**Hand-over after customer visit: micro helicopter servo**

The customer builds rotor-control sets for a large maker of single-cell micro helicopters. They need a position servo of the 2 g class that moves one pushrod: a pulse sets the angle and the horn goes there and holds. Their client reopens prices every spring, so ours must stand 3 % off each year. Aim: €1.70 delivered, with tooling paid separately, once.

- Volume: 300,000 a year.
- Mass: 3.5 g at most, with horn, lead and plug.
- On 3.7 V: 25 mN·m stalled, 500°/s unloaded. It must hold a steady 0.12 kg pull on the pushrod.
- Supply: 3.7 to 5 V from the receiver, 0.8 W at most.
- Command: 3 V pulses. 1,000 to 2,000 µs gives ±45°, 500 to 2,500 µs gives ±90°, returning within 2°.
- Pushrod: 0.7 mm wire. Over ±45° it needs a stroke of at least 8 mm, and a gentler choice of 6 to 7.5 mm.
- Frame (fixed): opening 17.5 × 8.5 mm, centred between two M1.6 screws 20.2 mm apart. The output axis lies on their line, 6.1 mm from one of them. The servo drops in from above and its ears rest on the frame.
- Room: 27 mm along the ears, 18 mm below the mounting face, 14 mm above it including the horn.
- Lead: at least 150 mm, leaving below the frame at the output end, with a three-way plug for the 1.5 mm JST ZH header.
- Use: dry air, 0 to 40 °C, 50 flying hours. Crashes happen; a broken servo is replaced whole.

Our side: toolroom with wire erosion, turning and gear hobbing, a press shop, small moulding machines, a reflow line and bench assembly. Outside we can buy motors, sensors, ball bearings, sintered and die-cast parts, springs, fasteners, plating and cable sets.

The designer's answer:

**25 mN·m through an 8.5 mm opening**

The steady pull is the mild case: 0.12 kg is 1.18 N, and on a 6.5 mm arm that makes 7.7 mN·m. Stall sizes the teeth and shafts. The mass limit and the opening decide which motor I can use.

A bought coreless motor, 4 mm across and 11 long, weighs 0.55 g. At 3.7 V it gives 0.12 mN·m stalled and 32,000 rpm free. A 6 mm motor of the same length would weigh about (6/4)² as much, 1.24 g. That adds 0.7 g and takes my 3.1 g estimate past the 3.5 g limit. So I keep the small motor and gear it down 270:1. With 80 % for a greased train, 0.12 × 270 × 0.8 = 25.9 mN·m with the motor at 20 °C. Free speed is 32,000 / 270 = 119 rpm, or 710°/s, which leaves room for acceleration.

Three gear stages would need about 6.5:1 each. The last one has to carry the load on a module of about 0.25, and a 7-tooth pinion would then want a 45-tooth wheel with a pitch diameter of 11.3 mm. Even above the 8.5 mm opening, that would need a much wider, heavier case. Four stages do fit: 8:45, 10:42, 9:30 and 7:24. The modules grow with the load, 0.14, 0.15, 0.2 and 0.25, and the largest wheel is 6.58 mm across in a room 6.9 wide.

**Two stacks on two shafts**

A separate axis for each gear would add two more centre distances, 7.85 mm, to a 16.6 mm case, too long for 17.5. Instead the wheels climb in two stacks, 3.925 mm apart. Gears 1 and 3 run on a 0.6 mm pin. Gear 2 runs loose on the output axis, on the shaft of the angle sensor, and the output gear sits above it pressed on the same shaft. The motor stands 3.73 mm beyond the pin.

The sensor is a bought 5 kΩ potentiometer. It sits on the output, not further up the train, so gear backlash doesn't falsify its reading. Its 0.8 mm shaft is also the output's lower bearing, so I specify it in hardened stainless steel. The shaft can slide in the sensor, which keeps end load off the track. A push on the horn goes through a polyester washer and gear 2 into the case; a pull goes into the cover.

At stall the last mesh carries 25 / 3.04 = 8.2 N round the wheel, 8.9 N with the pressure angle. On the gear pin, taken as a simple beam between deck and cover, that gives 8.9 × 5.9 × 1.75 / 7.65 = 12.0 N·mm, or about 570 MPa. A soft pin would bend, so it is hardened and ground.

Price settles the gear material. Metal wheels would survive crashes better, but hobbing 1.2 million wheels a year puts machine time into every servo, and the yearly price cut has nothing to bite on. Moulded gears put the cost into tools that are paid once. Acetal runs on nylon in three meshes. The pinions on gears 2 and 3 are long and hollow, with rims of only 0.33 and 0.37 mm, and I trust only nylon to fill them. So the slow third mesh is nylon on nylon. I estimate root stresses at stall of 31 MPa in nylon and 39 in acetal, still to be tested.

Teeth this small need precision moulds. Teeth and running bores must hold 0.01 mm, centres 0.02. The centres stand 0.02 outside a tight mesh, and each stack has 0.15 mm of end play.

For the output I weigh a ball bearing against a plain bore. The journal is 3.0 mm across and 1.7 long. Even if it took the whole 8.9 N from the mesh plus 7.6 N levered in by a pushrod in the inner hole, it would see 16.5 / 5.1 = 3.2 MPa, and handbooks allow nylon bearings about 7. A plain bore in the cover does that for nothing.

A lug on the output gear meets the ends of a groove in the cover at ±95°. The potentiometer has 280° of track, so the wiper stays on it.

**Three shells that keep the centres**

Two half shells split lengthwise would need fewer pieces, but every shaft bore would then be shared between two mouldings. I stack three pieces instead, with seams at 4.2 and 11.0 mm above the underside. The middle case has a 0.8 mm deck that holds the gear pin and guides the output shaft. Both bores are formed in one mould half, so at the deck the centre distance comes from one side of the tool; a single core does the same for the bores in the gear cover. All three are black nylon, injection moulded, with walls of about 0.6 mm and 0.6° of draft.

The motor reaches below the case. Deepening the whole case by 4.8 mm would cost nearly 0.1 g more than a local shroud round the motor, so the bottom cover gets the shroud, with a channel for the motor's wires.

The gear cover carries the ears, 1 mm thick. A stalled pushrod in the inner hole, square to the arm, pulls with 25 / 4.8 = 5.2 N, 10.25 mm above the frame. The worst pull is sideways: it twists each ear with 5.2 × 10.25 / 2 = 27 N·mm, or 27 / (0.31 × 7.6 × 1.0²) = 11 MPa of shear; moist nylon yields at about 25.

Two M1 × 16 screws go from the top through all three pieces at the output end. One M1 × 14 comes up from below at the motor end, and the fourth corner has pegs that locate the covers. The screws form their own threads, so there are no inserts.

The horn is acetal, pushed on 16 serrations and held by an M1.4 screw. Its holes lie at radii of 6.5 and 4.8 mm.

**Board, lead and closing up**

The board lies under the potentiometer, its parts facing down. The potentiometer's three pins go straight into it, so only the motor needs internal wires. It carries a controller with a 10-bit input, 280 / 1,024 = 0.27° a count, and an H-bridge. Above 3.7 V the controller pulses the motor down to a mean of 3.7 V, so the teeth see no more load at 5 V. A film keeps the shaft's tail off the copper. The lead leaves through a notch 2.6 mm wide, where a rib on the middle case bites 0.12 mm into the insulation.

Assembly starts with the middle case:

1. Press in the gear pin and glue the potentiometer below.
2. Grease and drop on gears 1, 2 and 3 and the washer.
3. Press on the output gear, with the shaft's tail on an anvil through the open underside.
4. Glue in the motor with its pinion, then drop in and solder the board.
5. Set the unit on the bottom cover, fit the gear cover and drive the screws.
6. Fit the horn last.

The horn can be changed in the field. Anything inside means a new servo.

**Against the brief**

- Torque, 25 mN·m: 25.9 calculated at 20 °C, to be tested. The margin is thin; below 77 % train efficiency it is lost. At 40 °C it is missed: copper resists 8 % more, which leaves 24.0. The ratio must rise by about a tenth, which the speed allows, and the teeth be reckoned again.
- Speed, 500°/s: 710 free, to be tested with acceleration.
- Steady 0.12 kg: 7.7 mN·m, under a third of stall; heating to be tested.
- Power, 0.8 W: met at stall as a mean; held to 3.7 V, the motor takes 0.74 × 5² / 32 Ω = 0.58 W, or 0.63 W at 0 °C, and the board's few milliamps fit in the rest. Within each pulse a cold motor still draws 0.85 W, so the board needs a capacitor to smooth that, which isn't in the model yet. Driven straight back from full speed, the motor would add the 3.7 V it generates to the supply, and the peak would reach 5 × (5 + 3.7) / 32 = 1.4 W. So the controller has to short the motor until it stands still, and only then drive it back; the design doesn't include that control yet. The short takes nothing from the supply, and the start from standstill takes no more than a stall, so by calculation a reversal would then meet the limit too. That the peak stays within 0.8 W, and how long a reversal takes, are still to be tested.
- Pulses and ±90°: the stops allow ±95°; pulse response and the 2° return to be tested. On 5 V a usual logic input wants about 3.5 V, so the controller must be one that reads 3 V pulses, or get a level shifter.
- Strokes: met, 9.2 and 6.8 mm over ±45°. The 0.8 mm holes take the wire.
- Mass, 3.5 g: 3.1 estimated, to be weighed.
- Frame: met once seated, if the frame is no more than 6 mm thick, as the tongue then sits below its edge; fitting is to be tested. The lead's tongue makes the body 17.3 mm long and the folded lead needs room too, so the servo must go in slightly tilted, lead end first. Hole spacing and axis are as given.
- Room: met, 23.9 mm over the ears, 15.8 below the mounting face, 12.1 above.
- Lead and plug: met, about 170 mm, with a plug for the ZH header.
- 0 to 40 °C and 50 hours: to be tested, the nylon-on-nylon mesh first. There are no seals; dry use allows that.
- €1.70 at 300,000 a year, less 3 % each spring: not costed; both need supplier quotes and moulding times before release. Moulded gears, plain bearings, self-formed threads and the missing sensor wires serve it.

There is no slip clutch, so a crash can strip teeth. The rims under the hollow pinions are thinner than normal practice and lean on the steel shafts. The brief has a broken servo replaced whole, so I leave the clutch out. The rims stay open: their stress at stall has to be worked out, and if it is too high, those pinions must grow.

design.py (build123d, millimetres) builds the pieces and their assembly, and ends with product, the parts list, where each made piece names the folder of its shop programs. Its other words: bodies: what moves as one, the first standing still; joins: how the copies of a body hold; joints: a tree, each at 0 in the pose drawn; couples: gears, screws, belts and cables; cables: drawn only; order: each copy with the way it comes from, and how far; show: about six seconds of the product at work; stands: false if it is held, hung or bolted down; mounted: what a wall, door or bench holds; part_of: the larger machine; yearly: how many are made in a year; spec: the ratings, loads, sizes and flows of such a product; drives: what moves each axis; tools: tool points with their payload.

FILE: design.py
"""Ultra-micro rotary servo of the 2 g class, with its horn, lead and plug.

The servo's own frame: Z is the output axis, from the underside of the case toward the horn,
X runs from the output axis toward the motor, and Y is the thickness.
"""
import math
from collections import namedtuple

from build123d import *


# Case
LENGTH, WIDTH, CORNER = 16.6, 8.1, 0.4
OUTPUT_END = -4.3
MOTOR_END = OUTPUT_END + LENGTH
MIDDLE = OUTPUT_END + LENGTH / 2
LOWER_SEAM, UPPER_SEAM, ROOF, CROWN = 4.2, 11.0, 16.7, 17.9
SEAM_BREAK = 0.1  # the chamfer that marks each seam
WALL, DRAFT = 0.6, 0.6  # wall and its draft in degrees
POST_LENGTHWISE, POST_ACROSS = 14.5, 6.1  # spacing of the corner posts
POST_RADIUS, ROOM_CORNER, FLOOR_ROUND = 1.0, 0.3, 0.15
SCREW_X, PEG_X = MIDDLE - POST_LENGTHWISE / 2, MIDDLE + POST_LENGTHWISE / 2
SCREW_SPOTS = [(SCREW_X, side * POST_ACROSS / 2) for side in (-1, 1)]
PEG_SPOT, BOTTOM_SCREW_SPOT = [(PEG_X, side * POST_ACROSS / 2) for side in (-1, 1)]  # at the motor end
PEG_HOLE, PEG_LENGTH = 1.0, 1.5  # a peg on each cover locates it before the gear pin enters; the screws hold it

# Fits, on the diameter, with the nylon at room humidity. The moulds are precision tools with taper locks: teeth, journal, spline and
# the bores from ground core pins hold 0.01; centres, pegs and tabs 0.02; the heights of the gear stacks 0.025; all else 0.1
PRESS, RUNNING, JOURNAL_PLAY = 0.02, 0.03, 0.05  # gear pin, pinion, output gear and horn; on pin and shafts; output gear in the cover
PEG_PLAY, GLUE_GAP = 0.06, 0.1  # at pegs and tabs; round motor and potentiometer
END_PLAY = 0.15  # each gear stack is drawn on its pad and can rise this far
PASSING = 2 * END_PLAY  # between wheels that pass over each other, so that half is left when one has risen
CLEAR, GAP, LEAD_IN = 0.1, 0.05, 0.1  # room between fixed pieces, overlap of features, and chamfer at a mouth

# Gear cover
EAR_SPAN, EAR_WIDTH, EAR_STRAIGHT, EAR_THICK = 23.9, 7.6, 2.3, 1.0
EAR_HOLE, EAR_HOLE_SPACING, EAR_BLEND = 1.8, 20.2, 0.3
STEP_X, STEP_ANGLE, PIN_DOME = 1.9, 47, 4.4  # the raised roof narrows from STEP_X to a dome over the gear pin
ROOF_ROUND, CROWN_ROUND = 1.2, 0.25
DIMPLE, DIMPLE_DEPTH = 1.8, 0.12
LOW_CEILING, RECESS_TOP = 16.0, 17.3
TRAVEL, OVERTRAVEL = 90, 5  # degrees each way, and from there to the stop

# Middle case
DECK_UNDER, DECK = 7.45, 8.25
TAB_WIDTH, TAB_DEPTH, TAB_ANGLE, TAB_RISE = 1.2, 0.55, 52, 0.5  # two tabs between the wheels centre the gear cover
PIN_PAD, CRESCENT = 1.8, (0.7, 1.3, 210)  # thrust pads under gears 1 and 2; the crescent leaves room for gear 1
SEAT_END = 1.4  # the potentiometer's seat joins the side walls up to here
BOARD_SEAT, MOTOR_FACE, PINION_WAY = 4.8, 6.95, 2.6  # the motor's sleeve and the ribs end at the board's seat
CRUSH_RIB = 0.5  # three round ribs in the sleeve centre the motor while its glue sets
TONGUE_WIDTH, TONGUE_PROUD, TONGUE_TOP, TONGUE_ROUND = 4.0, 0.6, 4.8, 0.2
RIB_X, RIB_WIDTH, RIB_DEPTH = (-1.95, 4.7), 0.8, 0.6  # ribs and ledges that shut the board in

# Bottom cover
SHROUD_LENGTH, SHROUD_DIAMETER, BOTTOM_ROUND = 4.8, 6.3, 0.3
SHROUD_BORE, SHROUD_FUNNEL = 5.0, 0.25  # the funnel at its mouth leads the motor and its wires in
CHANNEL_X, CHANNEL_WIDTH = 4.1, 4.2  # the square side of the shroud, which houses the motor leads
WINDOW_WIDTH, WINDOW_ANGLES = 1.1, (-90, -45)
NOTCH_WIDTH = 2.6  # for the lead

# Gear train, 270 : 1, involute teeth at 20 degrees, greased. The module grows with the load, and the wheels have long teeth:
# with all play taken up and the centres 0.02 wide, each contact ratio stays over 1.05. Root stress at stall is 31 MPa in nylon, 39 in acetal.
# Acetal runs on nylon, except in the slow third mesh: only nylon fills the long hollow pinions of gears 2 and 3
# A stage gives its teeth, the pinion's shift, the tip diameters, and the pinion's turn in pitches that sets a tooth in the wheel's gap
Stage = namedtuple("Stage", "module pinion wheel shift pinion_tip wheel_tip centres phase", defaults=[0])
MOTOR_CENTRES, CENTRES = 3.73, 3.925  # motor to gear pin, and gear pin to output
STAGE_1 = Stage(0.14, 8, 45, 0.7, 1.53, 6.54, MOTOR_CENTRES)
STAGE_2 = Stage(0.15, 10, 42, 0.55, 1.93, 6.58, CENTRES)
STAGE_3 = Stage(0.2, 9, 30, 0.5, 2.37, 6.28, CENTRES)
STAGE_4 = Stage(0.25, 7, 24, 0.5, 2.44, 6.4, CENTRES, phase=0.5)
PRESSURE_ANGLE, SPARE_CENTRES = 20, 0.02  # the centres stand this far outside a tight mesh, which gives the backlash
TIP_CLEARANCE, ROOT_ROUND, TOOTH_LEAD_IN = 0.04, 0.5, 0.15  # the root's rounding is in modules
PIN_X, MOTOR_X = CENTRES, CENTRES + MOTOR_CENTRES
FACE_1, FACE_2, FACE_3, FACE_OUT = 0.8, 0.7, 1.7, 3.2  # widths of the wheels
WASHER, WASHER_THICK = 2.0, 0.2
THRUST_BOSS, THRUST_BOSS_HEIGHT = 1.1, 0.1  # gear 3 stands on gear 1 with it, out of reach of gear 2's teeth
GEAR_1_Z = DECK + PASSING
GEAR_2_Z = GEAR_1_Z + FACE_1 + PASSING
GEAR_3_Z = GEAR_2_Z + FACE_2 + PASSING
WASHER_Z = GEAR_3_Z + FACE_3 + PASSING
OUTPUT_Z = WASHER_Z + WASHER_THICK
HIGH_CEILING = OUTPUT_Z + FACE_OUT + END_PLAY
GATES, GATE_CIRCLE, GATE_RECESS, GATE_DEPTH = 3, 1.9, 1.0, 0.3  # recesses under each wheel sink the stubs of its gates
PINION_Z, PINION_HUB, PINION_HUB_LENGTH, PINION_FACE = 7.15, 2.2, 1.2, 1.2
PINION_GRIP = 0.9  # the motor's shaft ends in the hub, so the teeth stand on a solid core
PIN, PIN_LENGTH = 0.6, 11  # pressed to the floor of its bore in the deck, it reaches 1 mm into the cover
PIN_Z = RECESS_TOP - CLEAR - PIN_LENGTH
NECK, LUG_INNER, LUG_OUTER, LUG_GAP = 3.0, 2.2, 3.05, 0.15  # journal and stop lug of the output gear
LUG_ANGLE = 3 * 360 / STAGE_4.wheel  # it fills three tooth gaps that never come into mesh
SPLINE_TIP, SPLINE_ROOT, SPLINE_TEETH, SPLINE_TOP = 2.9, 2.6, 16, 21.0

# Horn
HORN_Z, HORN_HEIGHT, HORN_HUB = CROWN + 0.25, 3.7, 5.6
HORN_SEAT = HORN_Z + HORN_HEIGHT
ARM_REACH, ARM_WIDTH, ARM_THICK, ARM_BLEND, ARM_ROUND = 8.3, 3.4, 1.2, 0.5, 0.2
ROD_HOLE, ROD_RADII = 0.8, (4.8, 6.5)

# Thread-forming pan head screws with a cross recess: thread, pitch, length, head diameter, head height
CASE_SCREW = (1.0, 0.25, 16, 1.9, 0.7)
BOTTOM_SCREW = (1.0, 0.25, 14, 1.9, 0.7)
HORN_SCREW = (1.4, 0.3, 4, 3.2, 1.2)
CASE_CLEAR, CASE_PILOT, HORN_CLEAR, HORN_PILOT = 1.1, 0.8, 1.5, 1.1
TIP_ROOM = 0.6  # beyond the tip of each screw

MOTOR, MOTOR_LENGTH, MOTOR_CAP, MOTOR_SHAFT = 4.0, 11, 0.8, 0.7
KNURL, KNURL_RIBS = 0.76, 8  # straight knurl on the motor's shaft
POT, POT_HEIGHT, POT_KEY, POT_KEY_REACH = 5.6, 2.0, 1.2, 3.2
POT_SHAFT, POT_FLAT = 0.8, 0.25  # hardened steel, as it is the output's inner bearing; the flat is measured from the axis
POT_FLAT_Z, POT_SHAFT_TOP = 14.5, 16.0  # the flat begins deep in the output gear, past the greatest bending
POT_COLLAR, POT_COLLAR_THICK = 1.7, 0.3  # the dog that turns the wiper
POT_FLOAT = 0.25  # the dog slides this far past the output's end play each way, so no end load reaches the potentiometer
POT_TAIL = 0.2  # the shaft's lower end stands out for the anvil of the press
POT_Z = DECK_UNDER - POT_HEIGHT
POT_PIN, POT_PIN_LENGTH = 0.4, 1.75

# Control board, parts toward the bottom cover. It lies in the mouth of the middle case, soldered on the potentiometer's pins
BOARD_THICK, BOARD_GAP, BOARD_END = 0.8, 0.15, 5.45
BOARD_Z = BOARD_SEAT - BOARD_THICK
FILM, FILM_AT, FILM_THICK = (5.2, 4.2, 0.5), (1.2, -0.5), 0.1  # length, width and corner radius, and its middle
WIRE_HOLE, POT_HOLE = 0.45, 0.55
LEAD_PADS = [(-2.05, 1), (-2.05, 0), (-2.05, -1)]  # ground, supply, pulse
POT_PADS = [(-1.1, 2.35), (0, 2.35), (1.1, 2.35)]  # ground, wiper, supply
MOTOR_PADS = [(4.5, 2.3), (4.5, -1.5)]

# Lead, and its three-way plug of 1.5 mm pitch, which mates with the JST ZH header B3B-ZR
LEAD_WIRE, INNER_WIRE = 0.8, 0.3
LEAD_PINCH = 0.12  # the tongue's rib bites this far into the insulation
LEAD_Z = WALL + LEAD_WIRE / 2
PLUG_PITCH, PLUG_WIDTH, PLUG_LENGTH, PLUG_THICK = 1.5, 5.2, 6.0, 2.6
PLUG_FLANGE, PLUG_FLANGE_THICK = 8.4, 0.8
CONTACT_WIDTH, CONTACT_HEIGHT, CONTACT_LENGTH = 1.0, 1.1, 4.6
CONTACT_OFFSET = 0.45  # the header's pins stand off its middle, which polarises the plug
PLUG_AT, PLUG_HEADING = (-10.5, 53.8), 280
LANCE_X, LANCE_LENGTH, LANCE_SLIT, PLUG_WINDOW_X, PLUG_WINDOW = 2.5, 2.2, 0.25, 4.1, 0.45
PLUG_NOSE, PLUG_PIN_HOLE, PLUG_GROOVE = 0.5, 0.6, (4.5, 0.4, 0.5)  # front wall, pin holes, and grooves for the header's two ribs
LEAD_BEND, INNER_BEND = 2.55, 0.9  # bend radii
LEAD_LEAN = (0.75, 0, 0.65)  # the way from the brown wire to the orange one
LEAD_RUN = [(5.5, 4.7, 4.2), (1.2, 6.6, 4.4), (-2.4, 7.6, 4.6), (-5, 9.5, 4.8), (-7, 12.5, 5), (-7.9, 17, 5.3), (-8.5, 24, 5.8),
            (-8.3, 30.5, 6), (-6.5, 34.7, 6), (-2.6, 38.5, 5.5), (3, 40.3, 4.5), (10.4, 39.6, 3), (16.5, 37.8, 1.8), (20.6, 37, 1.3),
            (23.2, 38.8, 1.2), (23.7, 42, 1.3), (21, 48.2, 1.8), (15, 60.7, 3.5), (8.4, 74, 5.5), (5, 79.4, 6.7), (0.6, 82.8, 7.3),
            (-4.1, 82.9, 7.3), (-8.3, 80.9, 6.8), (-12.2, 77.7, 5.8), (-14.7, 73.6, 4.2), (-14.5, 67.4, 2.8), (-12.6, 61, 1.7)]

ON_BASE = (Align.CENTER, Align.CENTER, Align.MIN)
HANGING = (Align.CENTER, Align.CENTER, Align.MAX)
UPWARD = (0, 0, 1)


def level(z):
    return Plane.XY.offset(z)


def polar(radius, degrees):
    return radius * math.cos(math.radians(degrees)), radius * math.sin(math.radians(degrees))


def case_outline(inset=0.0):
    with BuildSketch() as outline:
        with Locations((MIDDLE, 0)):
            RectangleRounded(LENGTH - 2 * inset, WIDTH - 2 * inset, CORNER)
    return outline.sketch


def room_outline(inset=0.0):
    """The room inside the walls, between the four corner posts."""
    post = POST_RADIUS + inset
    with BuildSketch() as room:
        with Locations((MIDDLE, 0)):
            Rectangle(LENGTH - 2 * (WALL + inset), WIDTH - 2 * (WALL + inset))
            with GridLocations(POST_LENGTHWISE + 2, POST_ACROSS + 2, 2, 2):
                RectangleRounded(2 + 2 * post, 2 + 2 * post, post, mode=Mode.SUBTRACT)
        at_walls = [corner for corner in room.vertices() if max(abs(corner.Y) - POST_ACROSS / 2, abs(corner.X - MIDDLE) - POST_LENGTHWISE / 2) > 0.01]
        fillet(at_walls, ROOM_CORNER - inset / 2)
    return room.sketch


def low_roof_outline(grow=0.0):
    """All that lies beside the raised roof; grown by a wall, it is the ceiling under the low roof."""
    reach = WIDTH / 2 + 1
    foot = STEP_X - grow / math.sin(math.radians(STEP_ANGLE))
    run = 1 / math.tan(math.radians(STEP_ANGLE))
    with BuildSketch() as roof:
        Polygon((foot - run, -reach), (MOTOR_END + 1, -reach), (MOTOR_END + 1, reach), (foot - run, reach),
                (foot + WIDTH / 2 * run, 0), align=None)
        with Locations((PIN_X, 0)):
            Circle(PIN_DOME / 2 - grow, mode=Mode.SUBTRACT)
    return roof.sketch


def shroud_outline(diameter, inset=0.0):
    with BuildSketch() as shroud:
        with Locations((MOTOR_X, 0)):
            Circle(diameter / 2)
        with Locations((CHANNEL_X + inset, 0)):
            RectangleRounded(MOTOR_X - CHANNEL_X, CHANNEL_WIDTH - 2 * inset, BOTTOM_ROUND, align=(Align.MIN, Align.CENTER))
        fillet(shroud.vertices().filter_by_position(Axis.X, CHANNEL_X + inset + 2 * BOTTOM_ROUND, MOTOR_X), BOTTOM_ROUND)
    return shroud.sketch


def shroud_room():
    return drafted(shroud_outline(SHROUD_BORE, WALL), WALL, WALL - SHROUD_LENGTH)


def ribs_outline(places):
    """Upright ribs on both side walls."""
    with BuildSketch() as ribs:
        with Locations(*[(x, side * (WIDTH / 2 - WALL - RIB_DEPTH / 4)) for x in places for side in (-1, 1)]):
            Rectangle(RIB_WIDTH, 1.5 * RIB_DEPTH)
    return ribs.sketch


def tabs_outline():
    """A tab on each side wall, where the two stacks of wheels leave room."""
    with BuildSketch() as tabs:
        with Locations((PIN_X / 2, 0)), PolarLocations(WIDTH / 2 - WALL + GAP, 2, start_angle=90):
            Trapezoid(TAB_WIDTH, TAB_DEPTH, TAB_ANGLE, rotation=90, align=(Align.CENTER, Align.MIN))
    return tabs.sketch


def sector(inner, outer, angle):
    """Part of a ring about the output axis, centred on the side away from the gear pin."""
    with BuildSketch() as part_ring:
        with BuildLine():
            arcs = [CenterArc((0, 0), radius, 180 - angle / 2, angle) for radius in (inner, outer)]
            for end in (0, 1):
                Line(arcs[0] @ end, arcs[1] @ end)
        make_face()
    return part_ring.sketch


def involute(angle):
    return math.tan(angle) - angle


def gear_outline(module, teeth, shift, tip, root, first_tooth):
    """Involute spur teeth with fully rounded roots, between two radii; first_tooth is the angle of a tooth's middle, in pitches from X."""
    pressure = math.radians(PRESSURE_ANGLE)
    base = module * teeth / 2 * math.cos(pressure)
    foot = max(base, root + ROOT_ROUND * module)

    def half_tooth(radius):
        at_pitch = (math.pi / 2 + 2 * shift * math.tan(pressure)) / teeth
        return math.degrees(at_pitch + involute(pressure) - involute(math.acos(base / radius)))

    step, flank = 360 / teeth, [foot + share * (tip - foot) for share in (0, 0.1, 0.3, 0.6, 1)]
    with BuildSketch() as gear:
        with BuildLine():
            for tooth in range(teeth):
                middle = (tooth + first_tooth) * step
                for side in (-1, 1):
                    Spline(*[polar(radius, middle + side * half_tooth(radius)) for radius in flank])
                Line(polar(tip, middle - half_tooth(tip)), polar(tip, middle + half_tooth(tip)))
                ThreePointArc(polar(foot, middle + half_tooth(foot)), polar(root, middle + step / 2), polar(foot, middle + step - half_tooth(foot)))
        make_face()
    return gear.sketch


def pinion_outline(stage):
    root = stage.centres - stage.wheel_tip / 2 - TIP_CLEARANCE
    return gear_outline(stage.module, stage.pinion, stage.shift, stage.pinion_tip / 2, root, stage.phase)


def wheel_outline(stage):
    """The wheel takes the shift that is left by the pinion at these centres."""
    pressure, teeth = math.radians(PRESSURE_ANGLE), stage.pinion + stage.wheel
    working = math.acos(stage.module * teeth / 2 * math.cos(pressure) / (stage.centres - SPARE_CENTRES))
    shift = (involute(working) - involute(pressure)) * teeth / 2 / math.tan(pressure) - stage.shift
    root = stage.centres - stage.pinion_tip / 2 - TIP_CLEARANCE
    return gear_outline(stage.module, stage.wheel, shift, stage.wheel_tip / 2, root, 0.5)


def pinion_teeth(stage, start, end):
    """A pinion whose teeth are chamfered at the end that slides into mesh."""
    rim = stage.pinion_tip / 2 + GAP
    with BuildPart() as teeth:
        extrude(level(start) * pinion_outline(stage), amount=end - start, dir=UPWARD)
        with BuildSketch(Plane.XZ):
            Polygon((rim - GAP - TOOTH_LEAD_IN, end), (rim, end - GAP - TOOTH_LEAD_IN), (rim, end), align=None)
        revolve(axis=Axis.Z, mode=Mode.SUBTRACT)
    return teeth.part


def gate_spots(face):
    """The floors of the gate recesses under a wheel of this width."""
    return [(*polar(GATE_CIRCLE, 360 * count / GATES), min(GATE_DEPTH, face / 3)) for count in range(GATES)]


def wheel(stage, face):
    with BuildPart() as disc:
        extrude(wheel_outline(stage), amount=face, dir=UPWARD)
        with Locations(*gate_spots(face)):
            Cone(GATE_RECESS / 2 + GAP, GATE_RECESS / 2, GATE_DEPTH, align=HANGING, mode=Mode.SUBTRACT)
    return disc.part


def spline_outline(grow=0.0):
    step = 360 / SPLINE_TEETH
    corners = ((SPLINE_ROOT, -0.4), (SPLINE_TIP, -0.12), (SPLINE_TIP, 0.12), (SPLINE_ROOT, 0.4))
    with BuildSketch() as spline:
        Polygon(*[polar((across + grow) / 2, (tooth + along) * step) for tooth in range(SPLINE_TEETH) for across, along in corners], align=None)
    return spline.sketch


def flatted_shaft(less=0.0):
    with BuildSketch() as section:
        Circle((POT_SHAFT - less) / 2)
        with Locations((POT_FLAT - less / 2, 0)):
            Rectangle(POT_SHAFT, POT_SHAFT, align=(Align.MIN, Align.CENTER), mode=Mode.SUBTRACT)
    return section.sketch


def drafted(outline, start, end, rounded=0.0):
    """Prisms of the outline along Z that narrow by the draft from start to end, where their edges may be rounded."""
    way = (0, 0, math.copysign(1, end - start))
    prisms = []
    for face in outline.faces():
        with BuildPart() as prism:
            extrude(level(start) * face, amount=abs(end - start), dir=way)
            draft(prism.faces().filter_by(Axis.Z, reverse=True), Plane((0, 0, start), z_dir=way), DRAFT)
            if rounded:
                fillet(prism.faces().sort_by(Axis((0, 0, 0), way))[-1].edges(), rounded)
        prisms.append(prism.part)
    return prisms


def bore(x, y, diameter, start, end):
    """A bore along Z whose mouth at start has a lead-in; it is subtracted from a piece."""
    way = math.copysign(1, end - start)
    lead = min(LEAD_IN, diameter / 12)
    with BuildPart() as tool:
        with BuildSketch(Plane(origin=(x, y, 0), x_dir=(1, 0, 0), z_dir=(0, -1, 0))):
            with BuildLine():
                Polyline((0, start), (diameter / 2 + lead, start), (diameter / 2, start + way * lead), (diameter / 2, end), (0, end), close=True)
            make_face()
        revolve(axis=Axis((x, y, 0), (0, 0, 1)))
    return tool.part


def peg():
    with BuildPart() as pin:
        Cylinder((PEG_HOLE - PEG_PLAY) / 2, PEG_LENGTH, align=ON_BASE)
        chamfer(pin.edges().sort_by(Axis.Z)[-1], 2 * LEAD_IN)
    return pin.part


def make_gear_cover():
    with BuildPart() as cover:
        with BuildSketch(level(UPPER_SEAM)):
            with Locations((MIDDLE, 0)):
                Rectangle(LENGTH, WIDTH)
        extrude(amount=CROWN - UPPER_SEAM, taper=DRAFT)
        extrude(level(ROOF) * low_roof_outline(), amount=CROWN, dir=UPWARD, mode=Mode.SUBTRACT)
        fillet(cover.edges().filter_by(Axis.Y).filter_by_position(Axis.Z, ROOF - 0.01, ROOF + 0.01).sort_by(Axis.X)[-1], ROOF_ROUND)
        sides = cover.faces().filter_by(lambda face: abs(face.normal_at().Y) > 0.99 and face.area > LENGTH)
        fillet([edge for edge in sides.edges() if UPPER_SEAM + 0.1 < edge.center().Z < ROOF + 0.01], CORNER)
        fillet(cover.faces().sort_by(Axis.Z)[-1].edges(), CROWN_ROUND)

        # Mounting ears with a blend at their roots, and the round dimple in the low roof
        with BuildSketch(level(UPPER_SEAM)):
            with BuildLine():
                for way in (-1, 1):
                    shoulder = MIDDLE + way * (LENGTH / 2 + EAR_STRAIGHT)
                    ThreePointArc((shoulder, -EAR_WIDTH / 2), (MIDDLE + way * EAR_SPAN / 2, 0), (shoulder, EAR_WIDTH / 2))
                    Line((OUTPUT_END - EAR_STRAIGHT, way * EAR_WIDTH / 2), (MOTOR_END + EAR_STRAIGHT, way * EAR_WIDTH / 2))
            make_face()
            with Locations((MIDDLE, 0)), GridLocations(EAR_HOLE_SPACING, 0, 2, 1):
                Circle(EAR_HOLE / 2, mode=Mode.SUBTRACT)
        extrude(amount=EAR_THICK)
        with BuildSketch(Plane.XZ):
            for end, way in ((OUTPUT_END, -1), (MOTOR_END, 1)):
                with Locations((end, UPPER_SEAM + EAR_THICK)):
                    Rectangle(2 * EAR_BLEND, EAR_BLEND, align=(Align.CENTER, Align.MIN))
                    with Locations((way * EAR_BLEND, EAR_BLEND)):
                        Circle(EAR_BLEND, mode=Mode.SUBTRACT)
        extrude(amount=WIDTH / 2 - CORNER - GAP, both=True)
        with Locations((MOTOR_X, 0, ROOF)):
            Cylinder(DIMPLE / 2, DIMPLE_DEPTH, align=HANGING, mode=Mode.SUBTRACT)

        # Room for the gears, with a haunch under the rounded edge
        with BuildPart(mode=Mode.SUBTRACT):
            add(drafted(room_outline(), UPPER_SEAM, HIGH_CEILING, FLOOR_ROUND))
            extrude(level(LOW_CEILING) * low_roof_outline(WALL), amount=CROWN, dir=UPWARD, mode=Mode.SUBTRACT)
            with Locations(Location((MOTOR_END - WALL, 0, LOW_CEILING), (0, 45, 0))):
                Box(WALL, WIDTH, WALL, mode=Mode.SUBTRACT)

        # Output bearing, boss and socket of the gear pin, and the groove whose ends stop the lug
        add(bore(0, 0, NECK + JOURNAL_PLAY, HIGH_CEILING, CROWN), mode=Mode.SUBTRACT)
        with BuildSketch(level(HIGH_CEILING)), Locations((PIN_X, 0)):
            Circle(PIN_DOME / 2 - WALL - GAP)
            Circle(PIN_PAD / 2, mode=Mode.SUBTRACT)
        extrude(amount=RECESS_TOP - HIGH_CEILING, mode=Mode.SUBTRACT)
        add(bore(PIN_X, 0, PIN + RUNNING, HIGH_CEILING, RECESS_TOP), mode=Mode.SUBTRACT)
        groove = sector(LUG_INNER - LUG_GAP, LUG_OUTER + LUG_GAP, 2 * (TRAVEL + OVERTRAVEL) + LUG_ANGLE)
        extrude(level(HIGH_CEILING) * groove, amount=RECESS_TOP - HIGH_CEILING, dir=UPWARD, mode=Mode.SUBTRACT)

        for x, y in SCREW_SPOTS:
            add(bore(x, y, CASE_CLEAR, UPPER_SEAM, CROWN), mode=Mode.SUBTRACT)
        add(bore(*BOTTOM_SCREW_SPOT, CASE_PILOT, UPPER_SEAM, BOTTOM_SCREW[2] + TIP_ROOM), mode=Mode.SUBTRACT)
        with Locations(Location((*PEG_SPOT, UPPER_SEAM), (180, 0, 0))):
            add(peg())
    return cover.part


def make_middle_case():
    with BuildPart() as case:
        add(drafted(case_outline(), LOWER_SEAM, UPPER_SEAM))
        chamfer(case.faces().sort_by(Axis.Z)[-1].edges(), SEAM_BREAK)
        add(drafted(room_outline(), LOWER_SEAM, DECK_UNDER, FLOOR_ROUND), mode=Mode.SUBTRACT)
        chamfer(case.faces().sort_by(Axis.Z)[0].inner_wires()[0].edges(), LEAD_IN)  # it leads the board in

        # Above the deck: the tabs that centre the gear cover, and the pads that carry gears 1 and 2
        add(drafted(room_outline(), UPPER_SEAM, DECK), mode=Mode.SUBTRACT)
        extrude(level(DECK) * tabs_outline(), amount=UPPER_SEAM - DECK, dir=UPWARD)
        with BuildSketch(level(UPPER_SEAM)):
            add(tabs_outline())
            add(room_outline(PEG_PLAY / 2), mode=Mode.INTERSECT)
        extrude(amount=TAB_RISE, taper=10 * DRAFT)
        with Locations((PIN_X, 0, DECK)):
            Cylinder(PIN_PAD / 2, GEAR_1_Z - DECK, align=ON_BASE)
        extrude(level(DECK) * sector(*CRESCENT), amount=GEAR_2_Z - DECK, dir=UPWARD)

        # Under the deck: seat of the potentiometer, boss of the gear pin, motor sleeve and board ribs
        wall_to_wall = WIDTH - WALL
        with BuildSketch(level(DECK_UNDER)):
            Circle(POT / 2 + WALL)
            with Locations((OUTPUT_END + WALL / 2, 0)):
                Rectangle(SEAT_END - OUTPUT_END - WALL / 2, wall_to_wall, align=(Align.MIN, Align.CENTER))
            Rectangle(MOTOR_X, PIN + 2 * WALL, align=(Align.MIN, Align.CENTER))
        extrude(amount=-POT_HEIGHT)
        with BuildSketch(mode=Mode.PRIVATE) as sleeve:
            with Locations((MOTOR_X, 0)):
                Circle((MOTOR + GLUE_GAP) / 2 + WALL)
                Rectangle(RIB_WIDTH, wall_to_wall)
        add(drafted(sleeve.sketch, DECK_UNDER, BOARD_SEAT))
        add(drafted(ribs_outline(RIB_X), DECK_UNDER, BOARD_SEAT))

        # Keyed pocket of the potentiometer, and the bores of the three axes
        add(bore(0, 0, POT + GLUE_GAP, POT_Z, DECK_UNDER), mode=Mode.SUBTRACT)
        with Locations((0, 0, POT_Z)):
            Box(POT_KEY_REACH + CLEAR, POT_KEY + CLEAR, POT_HEIGHT, align=(Align.MAX, Align.CENTER, Align.MIN), mode=Mode.SUBTRACT)
        add(bore(0, 0, POT_SHAFT + RUNNING, DECK_UNDER, DECK), mode=Mode.SUBTRACT)
        add(bore(PIN_X, 0, PIN - PRESS, GEAR_1_Z, PIN_Z), mode=Mode.SUBTRACT)
        add(bore(MOTOR_X, 0, MOTOR + GLUE_GAP, BOARD_SEAT, MOTOR_FACE), mode=Mode.SUBTRACT)
        with Locations((MOTOR_X, 0, BOARD_SEAT + CRUSH_RIB)), PolarLocations((MOTOR - PRESS + CRUSH_RIB) / 2, 3):
            Cylinder(CRUSH_RIB / 2, MOTOR_FACE - BOARD_SEAT - CRUSH_RIB, align=ON_BASE)
            Cone(CRUSH_RIB / 4, CRUSH_RIB / 2, CRUSH_RIB - LEAD_IN, align=HANGING)
        with Locations((MOTOR_X, 0, MOTOR_FACE)):
            Cone(PINION_WAY / 2 + 0.2, PINION_WAY / 2, DECK - MOTOR_FACE, align=ON_BASE, mode=Mode.SUBTRACT)

        for x, y in SCREW_SPOTS:
            add(bore(x, y, CASE_CLEAR, UPPER_SEAM, LOWER_SEAM), mode=Mode.SUBTRACT)
        add(bore(*BOTTOM_SCREW_SPOT, CASE_CLEAR, LOWER_SEAM, UPPER_SEAM), mode=Mode.SUBTRACT)
        for seam in (LOWER_SEAM, UPPER_SEAM):
            add(bore(*PEG_SPOT, PEG_HOLE, seam, (LOWER_SEAM + UPPER_SEAM) / 2), mode=Mode.SUBTRACT)

        # The tongue covers the notch in the bottom cover; its inner rib grips the lead
        grip = LEAD_Z + LEAD_WIRE / 2 - LEAD_PINCH
        with Locations((OUTPUT_END - CLEAR, 0, grip)):
            Box(TONGUE_PROUD, TONGUE_WIDTH, LOWER_SEAM - grip, align=(Align.MAX, Align.CENTER, Align.MIN))
            Box(WALL * 0.75, NOTCH_WIDTH - CLEAR, LOWER_SEAM - grip, align=(Align.MIN, Align.CENTER, Align.MIN))
        with Locations((OUTPUT_END - CLEAR - TONGUE_PROUD, 0, LOWER_SEAM)):
            Box(TONGUE_PROUD + WALL / 2, TONGUE_WIDTH, TONGUE_TOP - LOWER_SEAM, align=(Align.MIN, Align.CENTER, Align.MIN))
        fillet(case.faces().sort_by(Axis.X)[0].edges(), TONGUE_ROUND)
    return case.part


def lead_notch(depth):
    """The notch for the lead in the bottom cover's end wall, from the inside outward."""
    with BuildPart() as notch:
        with BuildSketch(Plane.YZ.offset(OUTPUT_END + WALL + 0.1)):
            with Locations((0, LOWER_SEAM)):
                Trapezoid(NOTCH_WIDTH + 0.1, LOWER_SEAM - WALL, 90 - DRAFT, rotation=180, align=(Align.CENTER, Align.MIN))
        extrude(amount=-depth)
    return notch.part


def shroud_windows():
    """The two slots in the shroud that bare the motor's can."""
    with BuildSketch() as window:
        with Locations(*[Location((MOTOR_X, 0, 0), (0, 0, angle)) for angle in WINDOW_ANGLES]), Locations((MOTOR / 2, 0)):
            Rectangle(SHROUD_DIAMETER - MOTOR, WINDOW_WIDTH, align=(Align.MIN, Align.CENTER))
    return drafted(window.sketch, -SHROUD_LENGTH, 0)


def make_bottom_cover():
    with BuildPart() as cover:
        add(drafted(case_outline(), LOWER_SEAM, 0, BOTTOM_ROUND))
        chamfer(cover.faces().sort_by(Axis.Z)[-1].edges(), SEAM_BREAK)
        add(drafted(shroud_outline(SHROUD_DIAMETER), 0, -SHROUD_LENGTH, BOTTOM_ROUND / 2))
        add(drafted(room_outline(), LOWER_SEAM, WALL, FLOOR_ROUND), mode=Mode.SUBTRACT)
        chamfer(cover.faces().sort_by(Axis.Z)[-1].inner_wires()[0].edges(), LEAD_IN)  # it leads the board in
        add(shroud_room(), mode=Mode.SUBTRACT)
        floor = cover.faces().filter_by(Plane.XY).filter_by_position(Axis.Z, WALL - GAP, WALL + GAP)[0]
        chamfer(floor.inner_wires()[0].edges(), SHROUD_FUNNEL)
        add(shroud_windows(), mode=Mode.SUBTRACT)
        add(lead_notch(2 * WALL), mode=Mode.SUBTRACT)

        # Ledges that back the board
        add(drafted(ribs_outline(RIB_X), WALL, BOARD_Z - CLEAR))

        for x, y in SCREW_SPOTS:
            add(bore(x, y, CASE_PILOT, LOWER_SEAM, CROWN - CASE_SCREW[2] - TIP_ROOM), mode=Mode.SUBTRACT)
        add(bore(*BOTTOM_SCREW_SPOT, CASE_CLEAR, 0, LOWER_SEAM), mode=Mode.SUBTRACT)
        with Locations((*PEG_SPOT, LOWER_SEAM)):
            add(peg())
    return cover.part


def compound_gear(driven, face, driving, height, shaft, boss=0.0):
    """The wheel of one stage with the pinion of the next on top, running free on its shaft."""
    with BuildPart() as gear:
        add(wheel(driven, face))
        add(pinion_teeth(driving, face, height))
        if boss:
            Cone(THRUST_BOSS / 2 - GAP, THRUST_BOSS / 2, boss, align=HANGING)
        add(bore(0, 0, shaft + RUNNING, -boss, height), mode=Mode.SUBTRACT)
    return gear.part


def make_gear_1():
    return compound_gear(STAGE_1, FACE_1, STAGE_2, GEAR_3_Z - THRUST_BOSS_HEIGHT - GEAR_1_Z, PIN)


def make_gear_2():
    return compound_gear(STAGE_2, FACE_2, STAGE_3, WASHER_Z - GEAR_2_Z, POT_SHAFT)


def make_gear_3():
    return compound_gear(STAGE_3, FACE_3, STAGE_4, OUTPUT_Z + FACE_OUT - GEAR_3_Z, PIN, THRUST_BOSS_HEIGHT)


def make_pinion():
    with BuildPart() as pinion:
        Cylinder(PINION_HUB / 2, PINION_HUB_LENGTH, align=ON_BASE)
        add(pinion_teeth(STAGE_1, PINION_HUB_LENGTH, PINION_HUB_LENGTH + PINION_FACE))
        add(bore(0, 0, MOTOR_SHAFT - PRESS, 0, PINION_GRIP), mode=Mode.SUBTRACT)
    return pinion.part


def make_output_gear():
    top, shoulder, flat_from = SPLINE_TOP - OUTPUT_Z, CROWN - OUTPUT_Z, POT_FLAT_Z - OUTPUT_Z + CLEAR
    with BuildPart() as gear:
        add(wheel(STAGE_4, FACE_OUT))
        with Locations((0, 0, FACE_OUT)):
            Cylinder(NECK / 2, shoulder - FACE_OUT, align=ON_BASE)
        extrude(level(shoulder) * spline_outline(), amount=top - shoulder, dir=UPWARD)
        with BuildSketch(Plane.XZ):
            Polygon((SPLINE_ROOT / 2 - LEAD_IN, top), (NECK / 2, top - 3 * LEAD_IN), (NECK / 2, top), align=None)
        revolve(axis=Axis.Z, mode=Mode.SUBTRACT)
        lug = sector(LUG_INNER, LUG_OUTER, LUG_ANGLE)
        extrude(lug, amount=RECESS_TOP - END_PLAY - CLEAR - OUTPUT_Z, dir=UPWARD)

        # The blind bore is round at its mouth, then a ramp leads to the flat; its floor is the stop for the shaft's end
        add(bore(0, 0, POT_SHAFT - PRESS, 0, flat_from), mode=Mode.SUBTRACT)
        extrude(level(flat_from) * flatted_shaft(PRESS), amount=POT_SHAFT_TOP - OUTPUT_Z - flat_from, dir=UPWARD, mode=Mode.SUBTRACT)
        with Locations((0, 0, flat_from)):
            Cone((POT_SHAFT - PRESS) / 2 - GAP, POT_FLAT - LEAD_IN, 3.5 * LEAD_IN, align=ON_BASE, mode=Mode.SUBTRACT)
        add(bore(0, 0, HORN_PILOT, top, HORN_SEAT - HORN_SCREW[2] - TIP_ROOM - OUTPUT_Z), mode=Mode.SUBTRACT)
    return gear.part


def make_horn():
    arm_under = HORN_HEIGHT - ARM_THICK
    with BuildPart() as horn:
        with BuildSketch(level(arm_under)) as plan:
            Circle(HORN_HUB / 2)
            with Locations((ARM_REACH / 2, 0)):
                SlotOverall(ARM_REACH, ARM_WIDTH)
            fillet(plan.vertices().filter_by_position(Axis.X, 0, HORN_HUB / 2), ARM_BLEND)
        extrude(amount=ARM_THICK)
        fillet(horn.faces().sort_by(Axis.Z)[-1].edges(), ARM_ROUND)
        with BuildSketch(level(arm_under)):
            Circle(HORN_HUB / 2)
        extrude(amount=-arm_under, taper=DRAFT)
        with Locations(*[(radius, 0, 0) for radius in ROD_RADII]):
            Cylinder(ROD_HOLE / 2, HORN_HEIGHT, align=ON_BASE, mode=Mode.SUBTRACT)
        with Locations((0, 0, HORN_HEIGHT)):
            Hole(HORN_CLEAR / 2)
        extrude(spline_outline(-PRESS), amount=SPLINE_TOP - HORN_Z, dir=UPWARD, mode=Mode.SUBTRACT)
        Cone(SPLINE_TIP / 2 + LEAD_IN, SPLINE_ROOT / 2 - LEAD_IN, 3.5 * LEAD_IN, align=ON_BASE, mode=Mode.SUBTRACT)
    return horn.part


def board_outline():
    with BuildSketch() as outline:
        add(room_outline(BOARD_GAP))
        with Locations((BOARD_END, 0)):
            Rectangle(LENGTH, WIDTH, align=(Align.MIN, Align.CENTER), mode=Mode.SUBTRACT)
    return outline.sketch


def make_control_board():
    """It is fitted face down, so its own y is the servo's -Y."""
    with BuildPart() as board:
        extrude(board_outline(), amount=BOARD_THICK, dir=UPWARD)
        for hole, pads in ((WIRE_HOLE, LEAD_PADS + MOTOR_PADS), (POT_HOLE, POT_PADS)):
            with Locations(*[(x, -y, 0) for x, y in pads]):
                Cylinder(hole / 2, BOARD_THICK, align=ON_BASE, mode=Mode.SUBTRACT)
    return board.part


def make_insulator():
    """Clear self-adhesive film on the board's back, under the potentiometer's shaft and clear of every solder joint."""
    with BuildPart() as film:
        with BuildSketch():
            RectangleRounded(*FILM)
        extrude(amount=FILM_THICK)
    return film.part


def pan_screw(thread, pitch, length, head, height):
    with BuildPart() as screw:
        with BuildSketch(Plane.XZ):
            with BuildLine():
                Polyline((0, height), (0, -length), (thread / 2 - pitch / 2, -length), (thread / 2, pitch - length), (thread / 2, 0), (head / 2, 0), (head / 2, 0.4 * height))
                EllipticalCenterArc((0, 0.4 * height), head / 2, 0.6 * height, start_angle=0, arc_size=90)
            make_face()
        revolve(axis=Axis.Z)
        for turn in (20, 110):
            with BuildSketch(Plane.XZ.rotated((0, 0, turn))):
                Polygon((-0.1 * head, 0.15 * height), (0.1 * head, 0.15 * height), (0.3 * head, height), (-0.3 * head, height), align=None)
            extrude(amount=0.06 * head, both=True, mode=Mode.SUBTRACT)
    return screw.part


def make_case_screw():
    return pan_screw(*CASE_SCREW)


def make_bottom_screw():
    return pan_screw(*BOTTOM_SCREW)


def make_horn_screw():
    return pan_screw(*HORN_SCREW)


def make_gear_pin():
    with BuildPart() as pin:
        Cylinder(PIN / 2, PIN_LENGTH, align=ON_BASE)
        chamfer(pin.edges().filter_by(GeomType.CIRCLE), LEAD_IN / 2)
    return pin.part


def make_thrust_washer():
    with BuildPart() as washer:
        Cylinder(WASHER / 2, WASHER_THICK, align=ON_BASE)
        Hole((POT_SHAFT + RUNNING) / 2)
    return washer.part


def make_motor_can():
    with BuildPart() as can:
        Cylinder(MOTOR / 2, MOTOR_LENGTH - MOTOR_CAP, align=HANGING)
        fillet(can.edges().sort_by(Axis.Z)[-1], 0.2)
        Hole((MOTOR_SHAFT + RUNNING) / 2)
    return can.part


def make_motor_cap():
    with BuildPart() as cap:
        Cylinder(MOTOR / 2, MOTOR_CAP, align=ON_BASE)
        chamfer(cap.edges().sort_by(Axis.Z)[0], LEAD_IN)
    return cap.part


def make_motor_rotor():
    hub = PINION_Z - MOTOR_FACE
    with BuildPart() as rotor:
        with Locations((0, 0, hub + PINION_GRIP)):
            Cylinder(MOTOR_SHAFT / 2, hub + PINION_GRIP + MOTOR_LENGTH - MOTOR_CAP - CLEAR, align=HANGING)
        chamfer(rotor.edges().sort_by(Axis.Z)[-1], LEAD_IN / 2)
        with BuildSketch(level(hub)):
            with PolarLocations(KNURL / 2, KNURL_RIBS):
                RegularPolygon(KNURL / 8, 3, align=(Align.MAX, Align.CENTER))
        extrude(amount=PINION_GRIP - LEAD_IN)
    return rotor.part


def make_potentiometer():
    with BuildPart() as pot:
        Cylinder(POT / 2, POT_HEIGHT, align=ON_BASE)
        chamfer(pot.edges().sort_by(Axis.Z)[-1], LEAD_IN)
        Box(POT_KEY_REACH, POT_KEY, POT_HEIGHT - LEAD_IN, align=(Align.MAX, Align.CENTER, Align.MIN))
        with Locations((0, 0, POT_HEIGHT)):
            CounterBoreHole((POT_SHAFT + RUNNING) / 2, POT_COLLAR / 2 + CLEAR, POT_COLLAR_THICK + END_PLAY + 2 * POT_FLOAT)
    return pot.part


def make_potentiometer_pin():
    with BuildPart() as pin:
        Cylinder(POT_PIN / 2, POT_PIN_LENGTH, align=HANGING)
        chamfer(pin.edges().sort_by(Axis.Z)[0], LEAD_IN)
    return pin.part


def make_potentiometer_shaft():
    flat_from = POT_FLAT_Z - POT_Z
    with BuildPart() as shaft:
        with Locations((0, 0, flat_from)):
            Cylinder(POT_SHAFT / 2, flat_from + POT_TAIL, align=HANGING)
        with Locations((0, 0, POT_HEIGHT - END_PLAY - POT_FLOAT)):
            Cylinder(POT_COLLAR / 2, POT_COLLAR_THICK, align=HANGING)
        extrude(level(flat_from) * flatted_shaft(), amount=POT_SHAFT_TOP - POT_FLAT_Z, dir=UPWARD)
        chamfer(shaft.faces().sort_by(Axis.Z)[-1].edges(), LEAD_IN / 2)
    return shaft.part


def make_plug_housing():
    """The wires come in at x = 0, the header's pins at the far end."""
    from_wires = (Align.MIN, Align.CENTER, Align.CENTER)
    with BuildPart() as plug:
        Box(PLUG_LENGTH, PLUG_WIDTH, PLUG_THICK, align=from_wires)
        chamfer(plug.faces().sort_by(Axis.X)[-1].edges(), 0.25)
        Box(PLUG_FLANGE_THICK, PLUG_FLANGE, PLUG_THICK, align=from_wires)
        with Locations((PLUG_LENGTH, 0, -PLUG_THICK / 2)), GridLocations(0, PLUG_PITCH, 1, 2):
            Box(*PLUG_GROOVE, align=(Align.MAX, Align.CENTER, Align.MIN), mode=Mode.SUBTRACT)
        with Locations((0, 0, CONTACT_OFFSET)), GridLocations(0, PLUG_PITCH, 1, 3):
            Box(PLUG_LENGTH - PLUG_NOSE, CONTACT_WIDTH, CONTACT_HEIGHT, align=from_wires, mode=Mode.SUBTRACT)
            Box(PLUG_LENGTH, PLUG_PIN_HOLE, PLUG_PIN_HOLE, align=from_wires, mode=Mode.SUBTRACT)
        # Slits and T-shaped windows free the three lances
        with BuildSketch(level(PLUG_THICK / 2)):
            with Locations((LANCE_X, 0)), GridLocations(0, PLUG_PITCH, 1, 4):
                Rectangle(LANCE_LENGTH, LANCE_SLIT)
            with Locations((PLUG_WINDOW_X, 0)), GridLocations(0, PLUG_PITCH, 1, 3):
                Rectangle(PLUG_WINDOW, CONTACT_WIDTH)
                Rectangle(2 * PLUG_WINDOW, PLUG_WINDOW, align=(Align.MIN, Align.CENTER))
        extrude(amount=CONTACT_OFFSET - (PLUG_THICK - CONTACT_HEIGHT) / 2, mode=Mode.SUBTRACT)
    return plug.part


def make_plug_contact():
    with BuildPart() as contact:
        Box(CONTACT_LENGTH, CONTACT_WIDTH, CONTACT_HEIGHT, align=(Align.MAX, Align.CENTER, Align.CENTER))
        with BuildSketch(Plane.YZ):
            Rectangle(CONTACT_WIDTH - 0.25, CONTACT_HEIGHT - 0.25)
        extrude(amount=-CONTACT_LENGTH, mode=Mode.SUBTRACT)
    return contact.part


SERVO = Location(Plane(origin=(0, 0, WIDTH / 2), x_dir=(-1, 0, 0), z_dir=(0, -1, 0)))
PLUG = Location((*PLUG_AT, PLUG_THICK / 2), (0, 0, PLUG_HEADING))


def at(x=0.0, y=0.0, z=0.0):
    return SERVO * Location((x, y, z))


def spot(x, y, z):
    return list(at(x, y, z).position)


def heading(x, y, z):
    return list((at(x, y, z).position - SERVO.position).normalized())


def screw_thread(thread, pitch, length, *head):
    return [{"male": True, "d": thread, "pitch": -pitch, "from": [0, 0, 0], "to": [0, 0, -length]}]


def hinge(name, x, z, **more):
    return {"name": name, "type": "hinge", "on": "case", "moves": name, "at": spot(x, 0, z), "axis": UP, **more}


def couple(follows, drive, stage, between):
    return {"follows": follows, "drive": drive, "ratio": -stage.wheel / stage.pinion, "between": between}


def inside(*points):
    """Points and directions of a wire in the servo's frame."""
    return [["case", spot(*point), heading(*way)] for point, way in points]


def lead_wire(pad, finish):
    """From its pad, out under the tongue, along the bonded ribbon and into its contact."""
    x, y = pad
    side, way_out = y * LEAD_WIRE, x - LEAD_BEND
    inner_bend = [(polar(LEAD_BEND, turn), y_there) for turn, y_there in ((90, y), (0, side))]
    through = inside(((x, y, BOARD_Z), (0, 0, -1)),
                     *[((way_out + across, y_there, LEAD_Z + LEAD_BEND - along), (-along, 0, -across)) for (along, across), y_there in inner_bend],
                     *[((way_out - across, side, LEAD_Z - LEAD_BEND + along), (-along, 0, -across))
                       for along, across in (polar(LEAD_BEND, turn) for turn in (45, 90))])
    run = [Vector(spot(way_out - LEAD_BEND, 0, LEAD_Z - LEAD_BEND)), *map(Vector, LEAD_RUN), PLUG.position]
    ribbon = [Vector(through[-1][1])]
    for count, (point, way) in enumerate(zip(run[1:-1], smooth(run)), 1):
        lean = Vector(LEAD_LEAN) * min(count / 4, 1) + Vector(0, 0, max(1 - count / 4, 0))
        ribbon.append(point - (lean - way * lean.dot(way)).normalized() * side)
    ribbon.append((PLUG * Location((0, -y * PLUG_PITCH, CONTACT_OFFSET))).position)
    through += [["case", list(point), list(way)] for point, way in zip(ribbon[1:-1], smooth(ribbon))]
    through += [["case", list((PLUG * Location((depth, -y * PLUG_PITCH, CONTACT_OFFSET))).position), [*polar(1, PLUG_HEADING), 0]] for depth in (0, 2)]
    return {"d": LEAD_WIRE, "finish": finish, "through": through}


def smooth(points):
    """The direction of a smooth curve at each of its inner points."""
    return [((b - a).normalized() * (c - b).length + (c - b).normalized() * (b - a).length).normalized() for a, b, c in zip(points, points[1:], points[2:])]


def motor_wire(pad, finish):
    x, y = polar(1, 180 - math.copysign(20, pad[1]))
    cap, out = MOTOR_FACE - MOTOR_LENGTH + MOTOR_CAP / 2, MOTOR / 2 + INNER_BEND
    return {"d": INNER_WIRE, "finish": finish, "through": inside(
        ((MOTOR_X + x * MOTOR / 2, y * MOTOR / 2, cap), (x, y, 0)), ((MOTOR_X + x * out, y * out, cap + INNER_BEND), (0, 0, 1)),
        ((MOTOR_X + x * out, y * out, WALL / 2), (0, 0, 1)), ((*pad, BOARD_Z), (0, 0, 1)), ((*pad, BOARD_Z + BOARD_THICK / 2), (0, 0, 1)))}

UP, DOWN = heading(0, 0, 1), heading(0, 0, -1)
MOTOR_UNIT = "coreless DC motor 4 x 11, 3.7 to 5 V, 32 Ohm, 32000 rpm and 0.12 mNm stall at 3.7 V, knurled 0.7 shaft, with leads"
POT_UNIT = "servo potentiometer 5 kOhm, 280 degrees, 5.6 x 2, with board pins and a sliding, flatted 0.8 shaft of hardened stainless steel"
PLUG_UNIT = "3-way crimp plug for JST ZH headers, 1.5 mm pitch, 1 A, with contacts"

if __name__ == "__main__":
    case_screw, contact, pot_pin = make_case_screw(), make_plug_contact(), make_potentiometer_pin()
    assembly = Compound(children=[
        at() * make_middle_case(),  # Middle case-1
        at() * make_gear_cover(),  # Gear cover-1
        at() * make_bottom_cover(),  # Bottom cover-1
        *[at(x, y, CROWN) * case_screw for x, y in SCREW_SPOTS],  # Case screw
        at(*BOTTOM_SCREW_SPOT) * Rot(180, 0, 0) * make_bottom_screw(),  # Bottom screw-1
        at(MOTOR_X, 0, MOTOR_FACE) * make_motor_can(),  # Motor can-1
        at(MOTOR_X, 0, MOTOR_FACE - MOTOR_LENGTH) * make_motor_cap(),  # Motor cap-1
        at(MOTOR_X, 0, MOTOR_FACE) * make_motor_rotor(),  # Motor rotor-1
        at(MOTOR_X, 0, PINION_Z) * make_pinion(),  # Pinion-1
        at(PIN_X, 0, PIN_Z) * make_gear_pin(),  # Gear pin-1
        at(PIN_X, 0, GEAR_1_Z) * make_gear_1(),  # Gear 1-1
        at(0, 0, GEAR_2_Z) * make_gear_2(),  # Gear 2-1
        at(PIN_X, 0, GEAR_3_Z) * make_gear_3(),  # Gear 3-1
        at(0, 0, WASHER_Z) * make_thrust_washer(),  # Thrust washer-1
        at(0, 0, OUTPUT_Z) * make_output_gear(),  # Output gear-1
        at(0, 0, HORN_Z) * make_horn(),  # Horn-1
        at(0, 0, HORN_SEAT) * make_horn_screw(),  # Horn screw-1
        at(0, 0, POT_Z) * make_potentiometer(),  # Potentiometer-1
        at(0, 0, POT_Z) * make_potentiometer_shaft(),  # Potentiometer shaft-1
        *[at(x, y, POT_Z) * pot_pin for x, y in POT_PADS],  # Potentiometer pin
        at(0, 0, BOARD_SEAT) * Rot(180, 0, 0) * make_control_board(),  # Control board-1
        at(*FILM_AT, BOARD_SEAT) * make_insulator(),  # Insulator-1
        PLUG * make_plug_housing(),  # Plug housing-1
        *[PLUG * Location((PLUG_LENGTH - PLUG_NOSE, way * PLUG_PITCH, CONTACT_OFFSET)) * contact for way in (-1, 0, 1)],  # Plug contact
    ])

product = {
    "name": "Ultra-micro RC servo, 2 g class",
    "yearly": 300000,
    "pieces": {
        "Middle case": {"folder": "middle_case", "material": "PA6", "finish": "black plastic"},
        "Gear cover": {"folder": "gear_cover", "material": "PA6", "finish": "black plastic"},
        "Bottom cover": {"folder": "bottom_cover", "material": "PA6", "finish": "black plastic"},
        "Pinion": {"folder": "pinion", "material": "PA6", "finish": "white plastic"},
        "Gear 1": {"folder": "gear_1", "material": "acetal (POM)", "finish": "white plastic"},
        "Gear 2": {"folder": "gear_2", "material": "PA6", "finish": "white plastic"},
        "Gear 3": {"folder": "gear_3", "material": "PA6", "finish": "white plastic"},
        "Output gear": {"folder": "output_gear", "material": "acetal (POM)", "finish": "white plastic"},
        "Horn": {"folder": "horn", "material": "acetal (POM)", "finish": "white plastic"},
        "Control board": {"folder": "control_board", "material": "FR4", "finish": "green plastic"},
        "Insulator": {"folder": "insulator", "material": "PET", "finish": "clear"},
        "Case screw": {"bought": "thread-forming pan head screw M1 x 16, cross recess, nickel plated", "material": "steel", "finish": "nickel", "threads": screw_thread(*CASE_SCREW)},
        "Bottom screw": {"bought": "thread-forming pan head screw M1 x 14, cross recess, nickel plated", "material": "steel", "finish": "nickel", "threads": screw_thread(*BOTTOM_SCREW)},
        "Horn screw": {"bought": "thread-forming pan head screw M1.4 x 4, cross recess, nickel plated", "material": "steel", "finish": "nickel", "threads": screw_thread(*HORN_SCREW)},
        "Gear pin": {"bought": "hardened and ground steel pin 0.6 x 11", "material": "steel", "finish": "steel"},
        "Thrust washer": {"bought": "polyester shim washer 0.8 x 2 x 0.2", "material": "PET", "finish": "white plastic"},
        "Motor can": {"bought": MOTOR_UNIT, "material": "steel", "finish": "nickel", "grams": 0.49},
        "Motor cap": {"bought": MOTOR_UNIT, "material": "PA6", "finish": "black plastic", "grams": 0.02},
        "Motor rotor": {"bought": MOTOR_UNIT, "material": "steel", "finish": "steel", "grams": 0.04},
        "Potentiometer": {"bought": POT_UNIT, "material": "PBT-GF30", "finish": "black plastic", "grams": 0.08},
        "Potentiometer shaft": {"bought": POT_UNIT, "material": "stainless steel 420", "finish": "steel", "grams": 0.05},
        "Potentiometer pin": {"bought": POT_UNIT, "material": "brass", "finish": "tin", "grams": 0.002},
        "Plug housing": {"bought": PLUG_UNIT, "material": "PA6", "finish": "white plastic"},
        "Plug contact": {"bought": PLUG_UNIT, "material": "phosphor bronze", "finish": "tin", "grams": 0.01},
    },
    "bodies": {
        "case": ["Middle case-1"],
        "output": ["Output gear-1", "Horn-1", "Horn screw-1", "Potentiometer shaft-1", "Thrust washer-1"],  # the washer lies loose on the shaft
        "gear 3": ["Gear 3-1"],
        "gear 2": ["Gear 2-1"],
        "gear 1": ["Gear 1-1"],
        "motor": ["Motor rotor-1", "Pinion-1"],
    },
    "joins": [
        ["Gear pin-1", "Middle case-1", "press"],  # to the floor of its bore
        ["Motor can-1", "Middle case-1", "glue"],  # between the ribs of its sleeve, against the shoulder
        ["Potentiometer-1", "Middle case-1", "glue"],  # in its keyed pocket, against the deck
        *[[f"Potentiometer pin-{count}", "Control board-1", "solder"] for count in (1, 2, 3)],
        ["Insulator-1", "Control board-1", "glue"],  # self-adhesive
        ["Pinion-1", "Motor rotor-1", "press"],  # on the knurl
        ["Output gear-1", "Potentiometer shaft-1", "press"],  # a push goes by washer and gear 2 into the deck, a pull into the cover
        ["Horn-1", "Output gear-1", "press"],  # a push fit on the spline, locked by the screw
    ],
    "joints": [
        hinge("output", 0, HIGH_CEILING, range=[-TRAVEL, TRAVEL]),  # the controller's range; the lug stops it OVERTRAVEL further on
        hinge("gear 3", PIN_X, GEAR_3_Z),
        hinge("gear 2", 0, GEAR_2_Z),  # it runs free on the potentiometer's shaft, not in the case
        hinge("gear 1", PIN_X, GEAR_1_Z),
        hinge("motor", MOTOR_X, MOTOR_FACE),
    ],
    "couples": [
        couple("gear 3", "output", STAGE_4, ["Gear 3-1", "Output gear-1"]),
        couple("gear 2", "gear 3", STAGE_3, ["Gear 2-1", "Gear 3-1"]),
        couple("gear 1", "gear 2", STAGE_2, ["Gear 1-1", "Gear 2-1"]),
        couple("motor", "gear 1", STAGE_1, ["Pinion-1", "Gear 1-1"]),
    ],
    # On one cell, 0.12 mNm x 270 x 0.8 for the greased train gives just over 25 mNm stalled, and a third of that is the steady load.
    # On a higher supply the controller pulses the motor down to a mean of 3.7 V, so the teeth see no more.
    # At 3.7 V, 32000 rpm / 270 gives 710 degrees a second without load.
    "drives": [{"joint": "output", "by": ["Motor can-1", "Motor rotor-1"], "rated": 0.009, "peak": 0.025, "speed": 500, "brake": False}],
    "tools": [{"on": "Horn-1", "at": spot(ROD_RADII[1], 0, HORN_SEAT - ARM_THICK / 2), "payload_kg": 0.12}],
    # Supply: one rail of 3.7 to 5 V from the receiver, by the red and brown wires (30 AWG); 45 mA at the steady load, 0.16 A at most.
    # Motor: H-bridge U2 (DRV8837, 1.8 A), by the red and blue wires in the shroud.
    # Potentiometer: across the rail, its wiper on the 10-bit input of controller U1, by its three pins in the board.
    # Command: the orange wire, through R1 to U1. Without pulses U1 lets the bridge coast; there is no brake or stop button.
    "cables": [
        *[lead_wire(pad, finish) for pad, finish in zip(LEAD_PADS, ("#5a2a1e plastic", "#b3261a plastic", "#e08a1e plastic"))],
        *[motor_wire(pad, finish) for pad, finish in zip(MOTOR_PADS, ("red plastic", "blue plastic"))],
    ],
    "order": [
        {"put": ["Middle case-1"]},
        {"put": ["Gear pin-1"], "from": UP, "travel": 6},
        {"put": ["Potentiometer-1", "Potentiometer shaft-1", "Potentiometer pin-1", "Potentiometer pin-2", "Potentiometer pin-3"], "from": DOWN, "travel": 18},
        # Teeth, bores and thrust faces each get a trace of plastic-safe silicone grease with PTFE as they go on.
        {"put": ["Gear 1-1"], "from": UP, "travel": 10},
        {"put": ["Gear 2-1"], "from": UP, "travel": 9},
        {"put": ["Gear 3-1"], "from": UP, "travel": 8},
        {"put": ["Thrust washer-1"], "from": UP, "travel": 6},
        # The case is still open below, so the shaft's tail stands on an anvil for the press. The gear then keeps the others on.
        {"put": ["Output gear-1"], "from": UP, "travel": 6},
        {"group": "motor", "steps": [
            {"put": ["Motor can-1", "Motor cap-1", "Motor rotor-1"]},
            {"put": ["Pinion-1"], "from": UP, "travel": 5}]},
        {"put": ["@motor"], "from": DOWN, "travel": 14},
        {"group": "board", "steps": [  # programmed, and with the lead soldered on
            {"put": ["Control board-1"]},
            {"put": ["Insulator-1"], "from": UP, "travel": 3}]},
        # The board drops over the potentiometer's pins onto its ribs; the pins and the motor's two wires are soldered on its open face.
        {"put": ["@board"], "from": DOWN, "travel": 10},
        # The bottom cover stands in a nest and the rest is set down on it; nothing is turned over until the two top screws are in.
        {"put": ["Bottom cover-1"], "from": DOWN, "travel": 12},
        {"put": ["Gear cover-1"], "from": UP, "travel": 13},
        {"put": ["Case screw-1", "Case screw-2"], "from": UP, "travel": 20},
        {"put": ["Bottom screw-1"], "from": DOWN, "travel": 20},
        {"put": ["Horn-1"], "from": UP, "travel": 5},
        {"put": ["Horn screw-1"], "from": UP, "travel": 6},
        {"put": ["Plug housing-1", "Plug contact-1", "Plug contact-2", "Plug contact-3"], "from": [0, 0, 1], "travel": 10},  # it comes crimped on the lead, with the board
    ],
    "show": [
        {"move": {"output": -45}, "seconds": 1},
        {"move": {"output": 0}, "seconds": 1},
        {"move": {"output": -TRAVEL}, "seconds": 1.5},
        {"move": {"output": 15}, "seconds": 1.5},
        {"move": {"output": 0}, "seconds": 1},
    ],
    # In use its ears are screwed to the helicopter's frame.
    "stands": False,
    "mounted": ["Gear cover-1"],
    "part_of": "micro helicopter",
    "spec": {
        "grams": 3.1,
        "volts": 5,
        "watts": 0.8,
        "loads": [{"joint": "output", "newton_metres": 0.025}],
    },
}
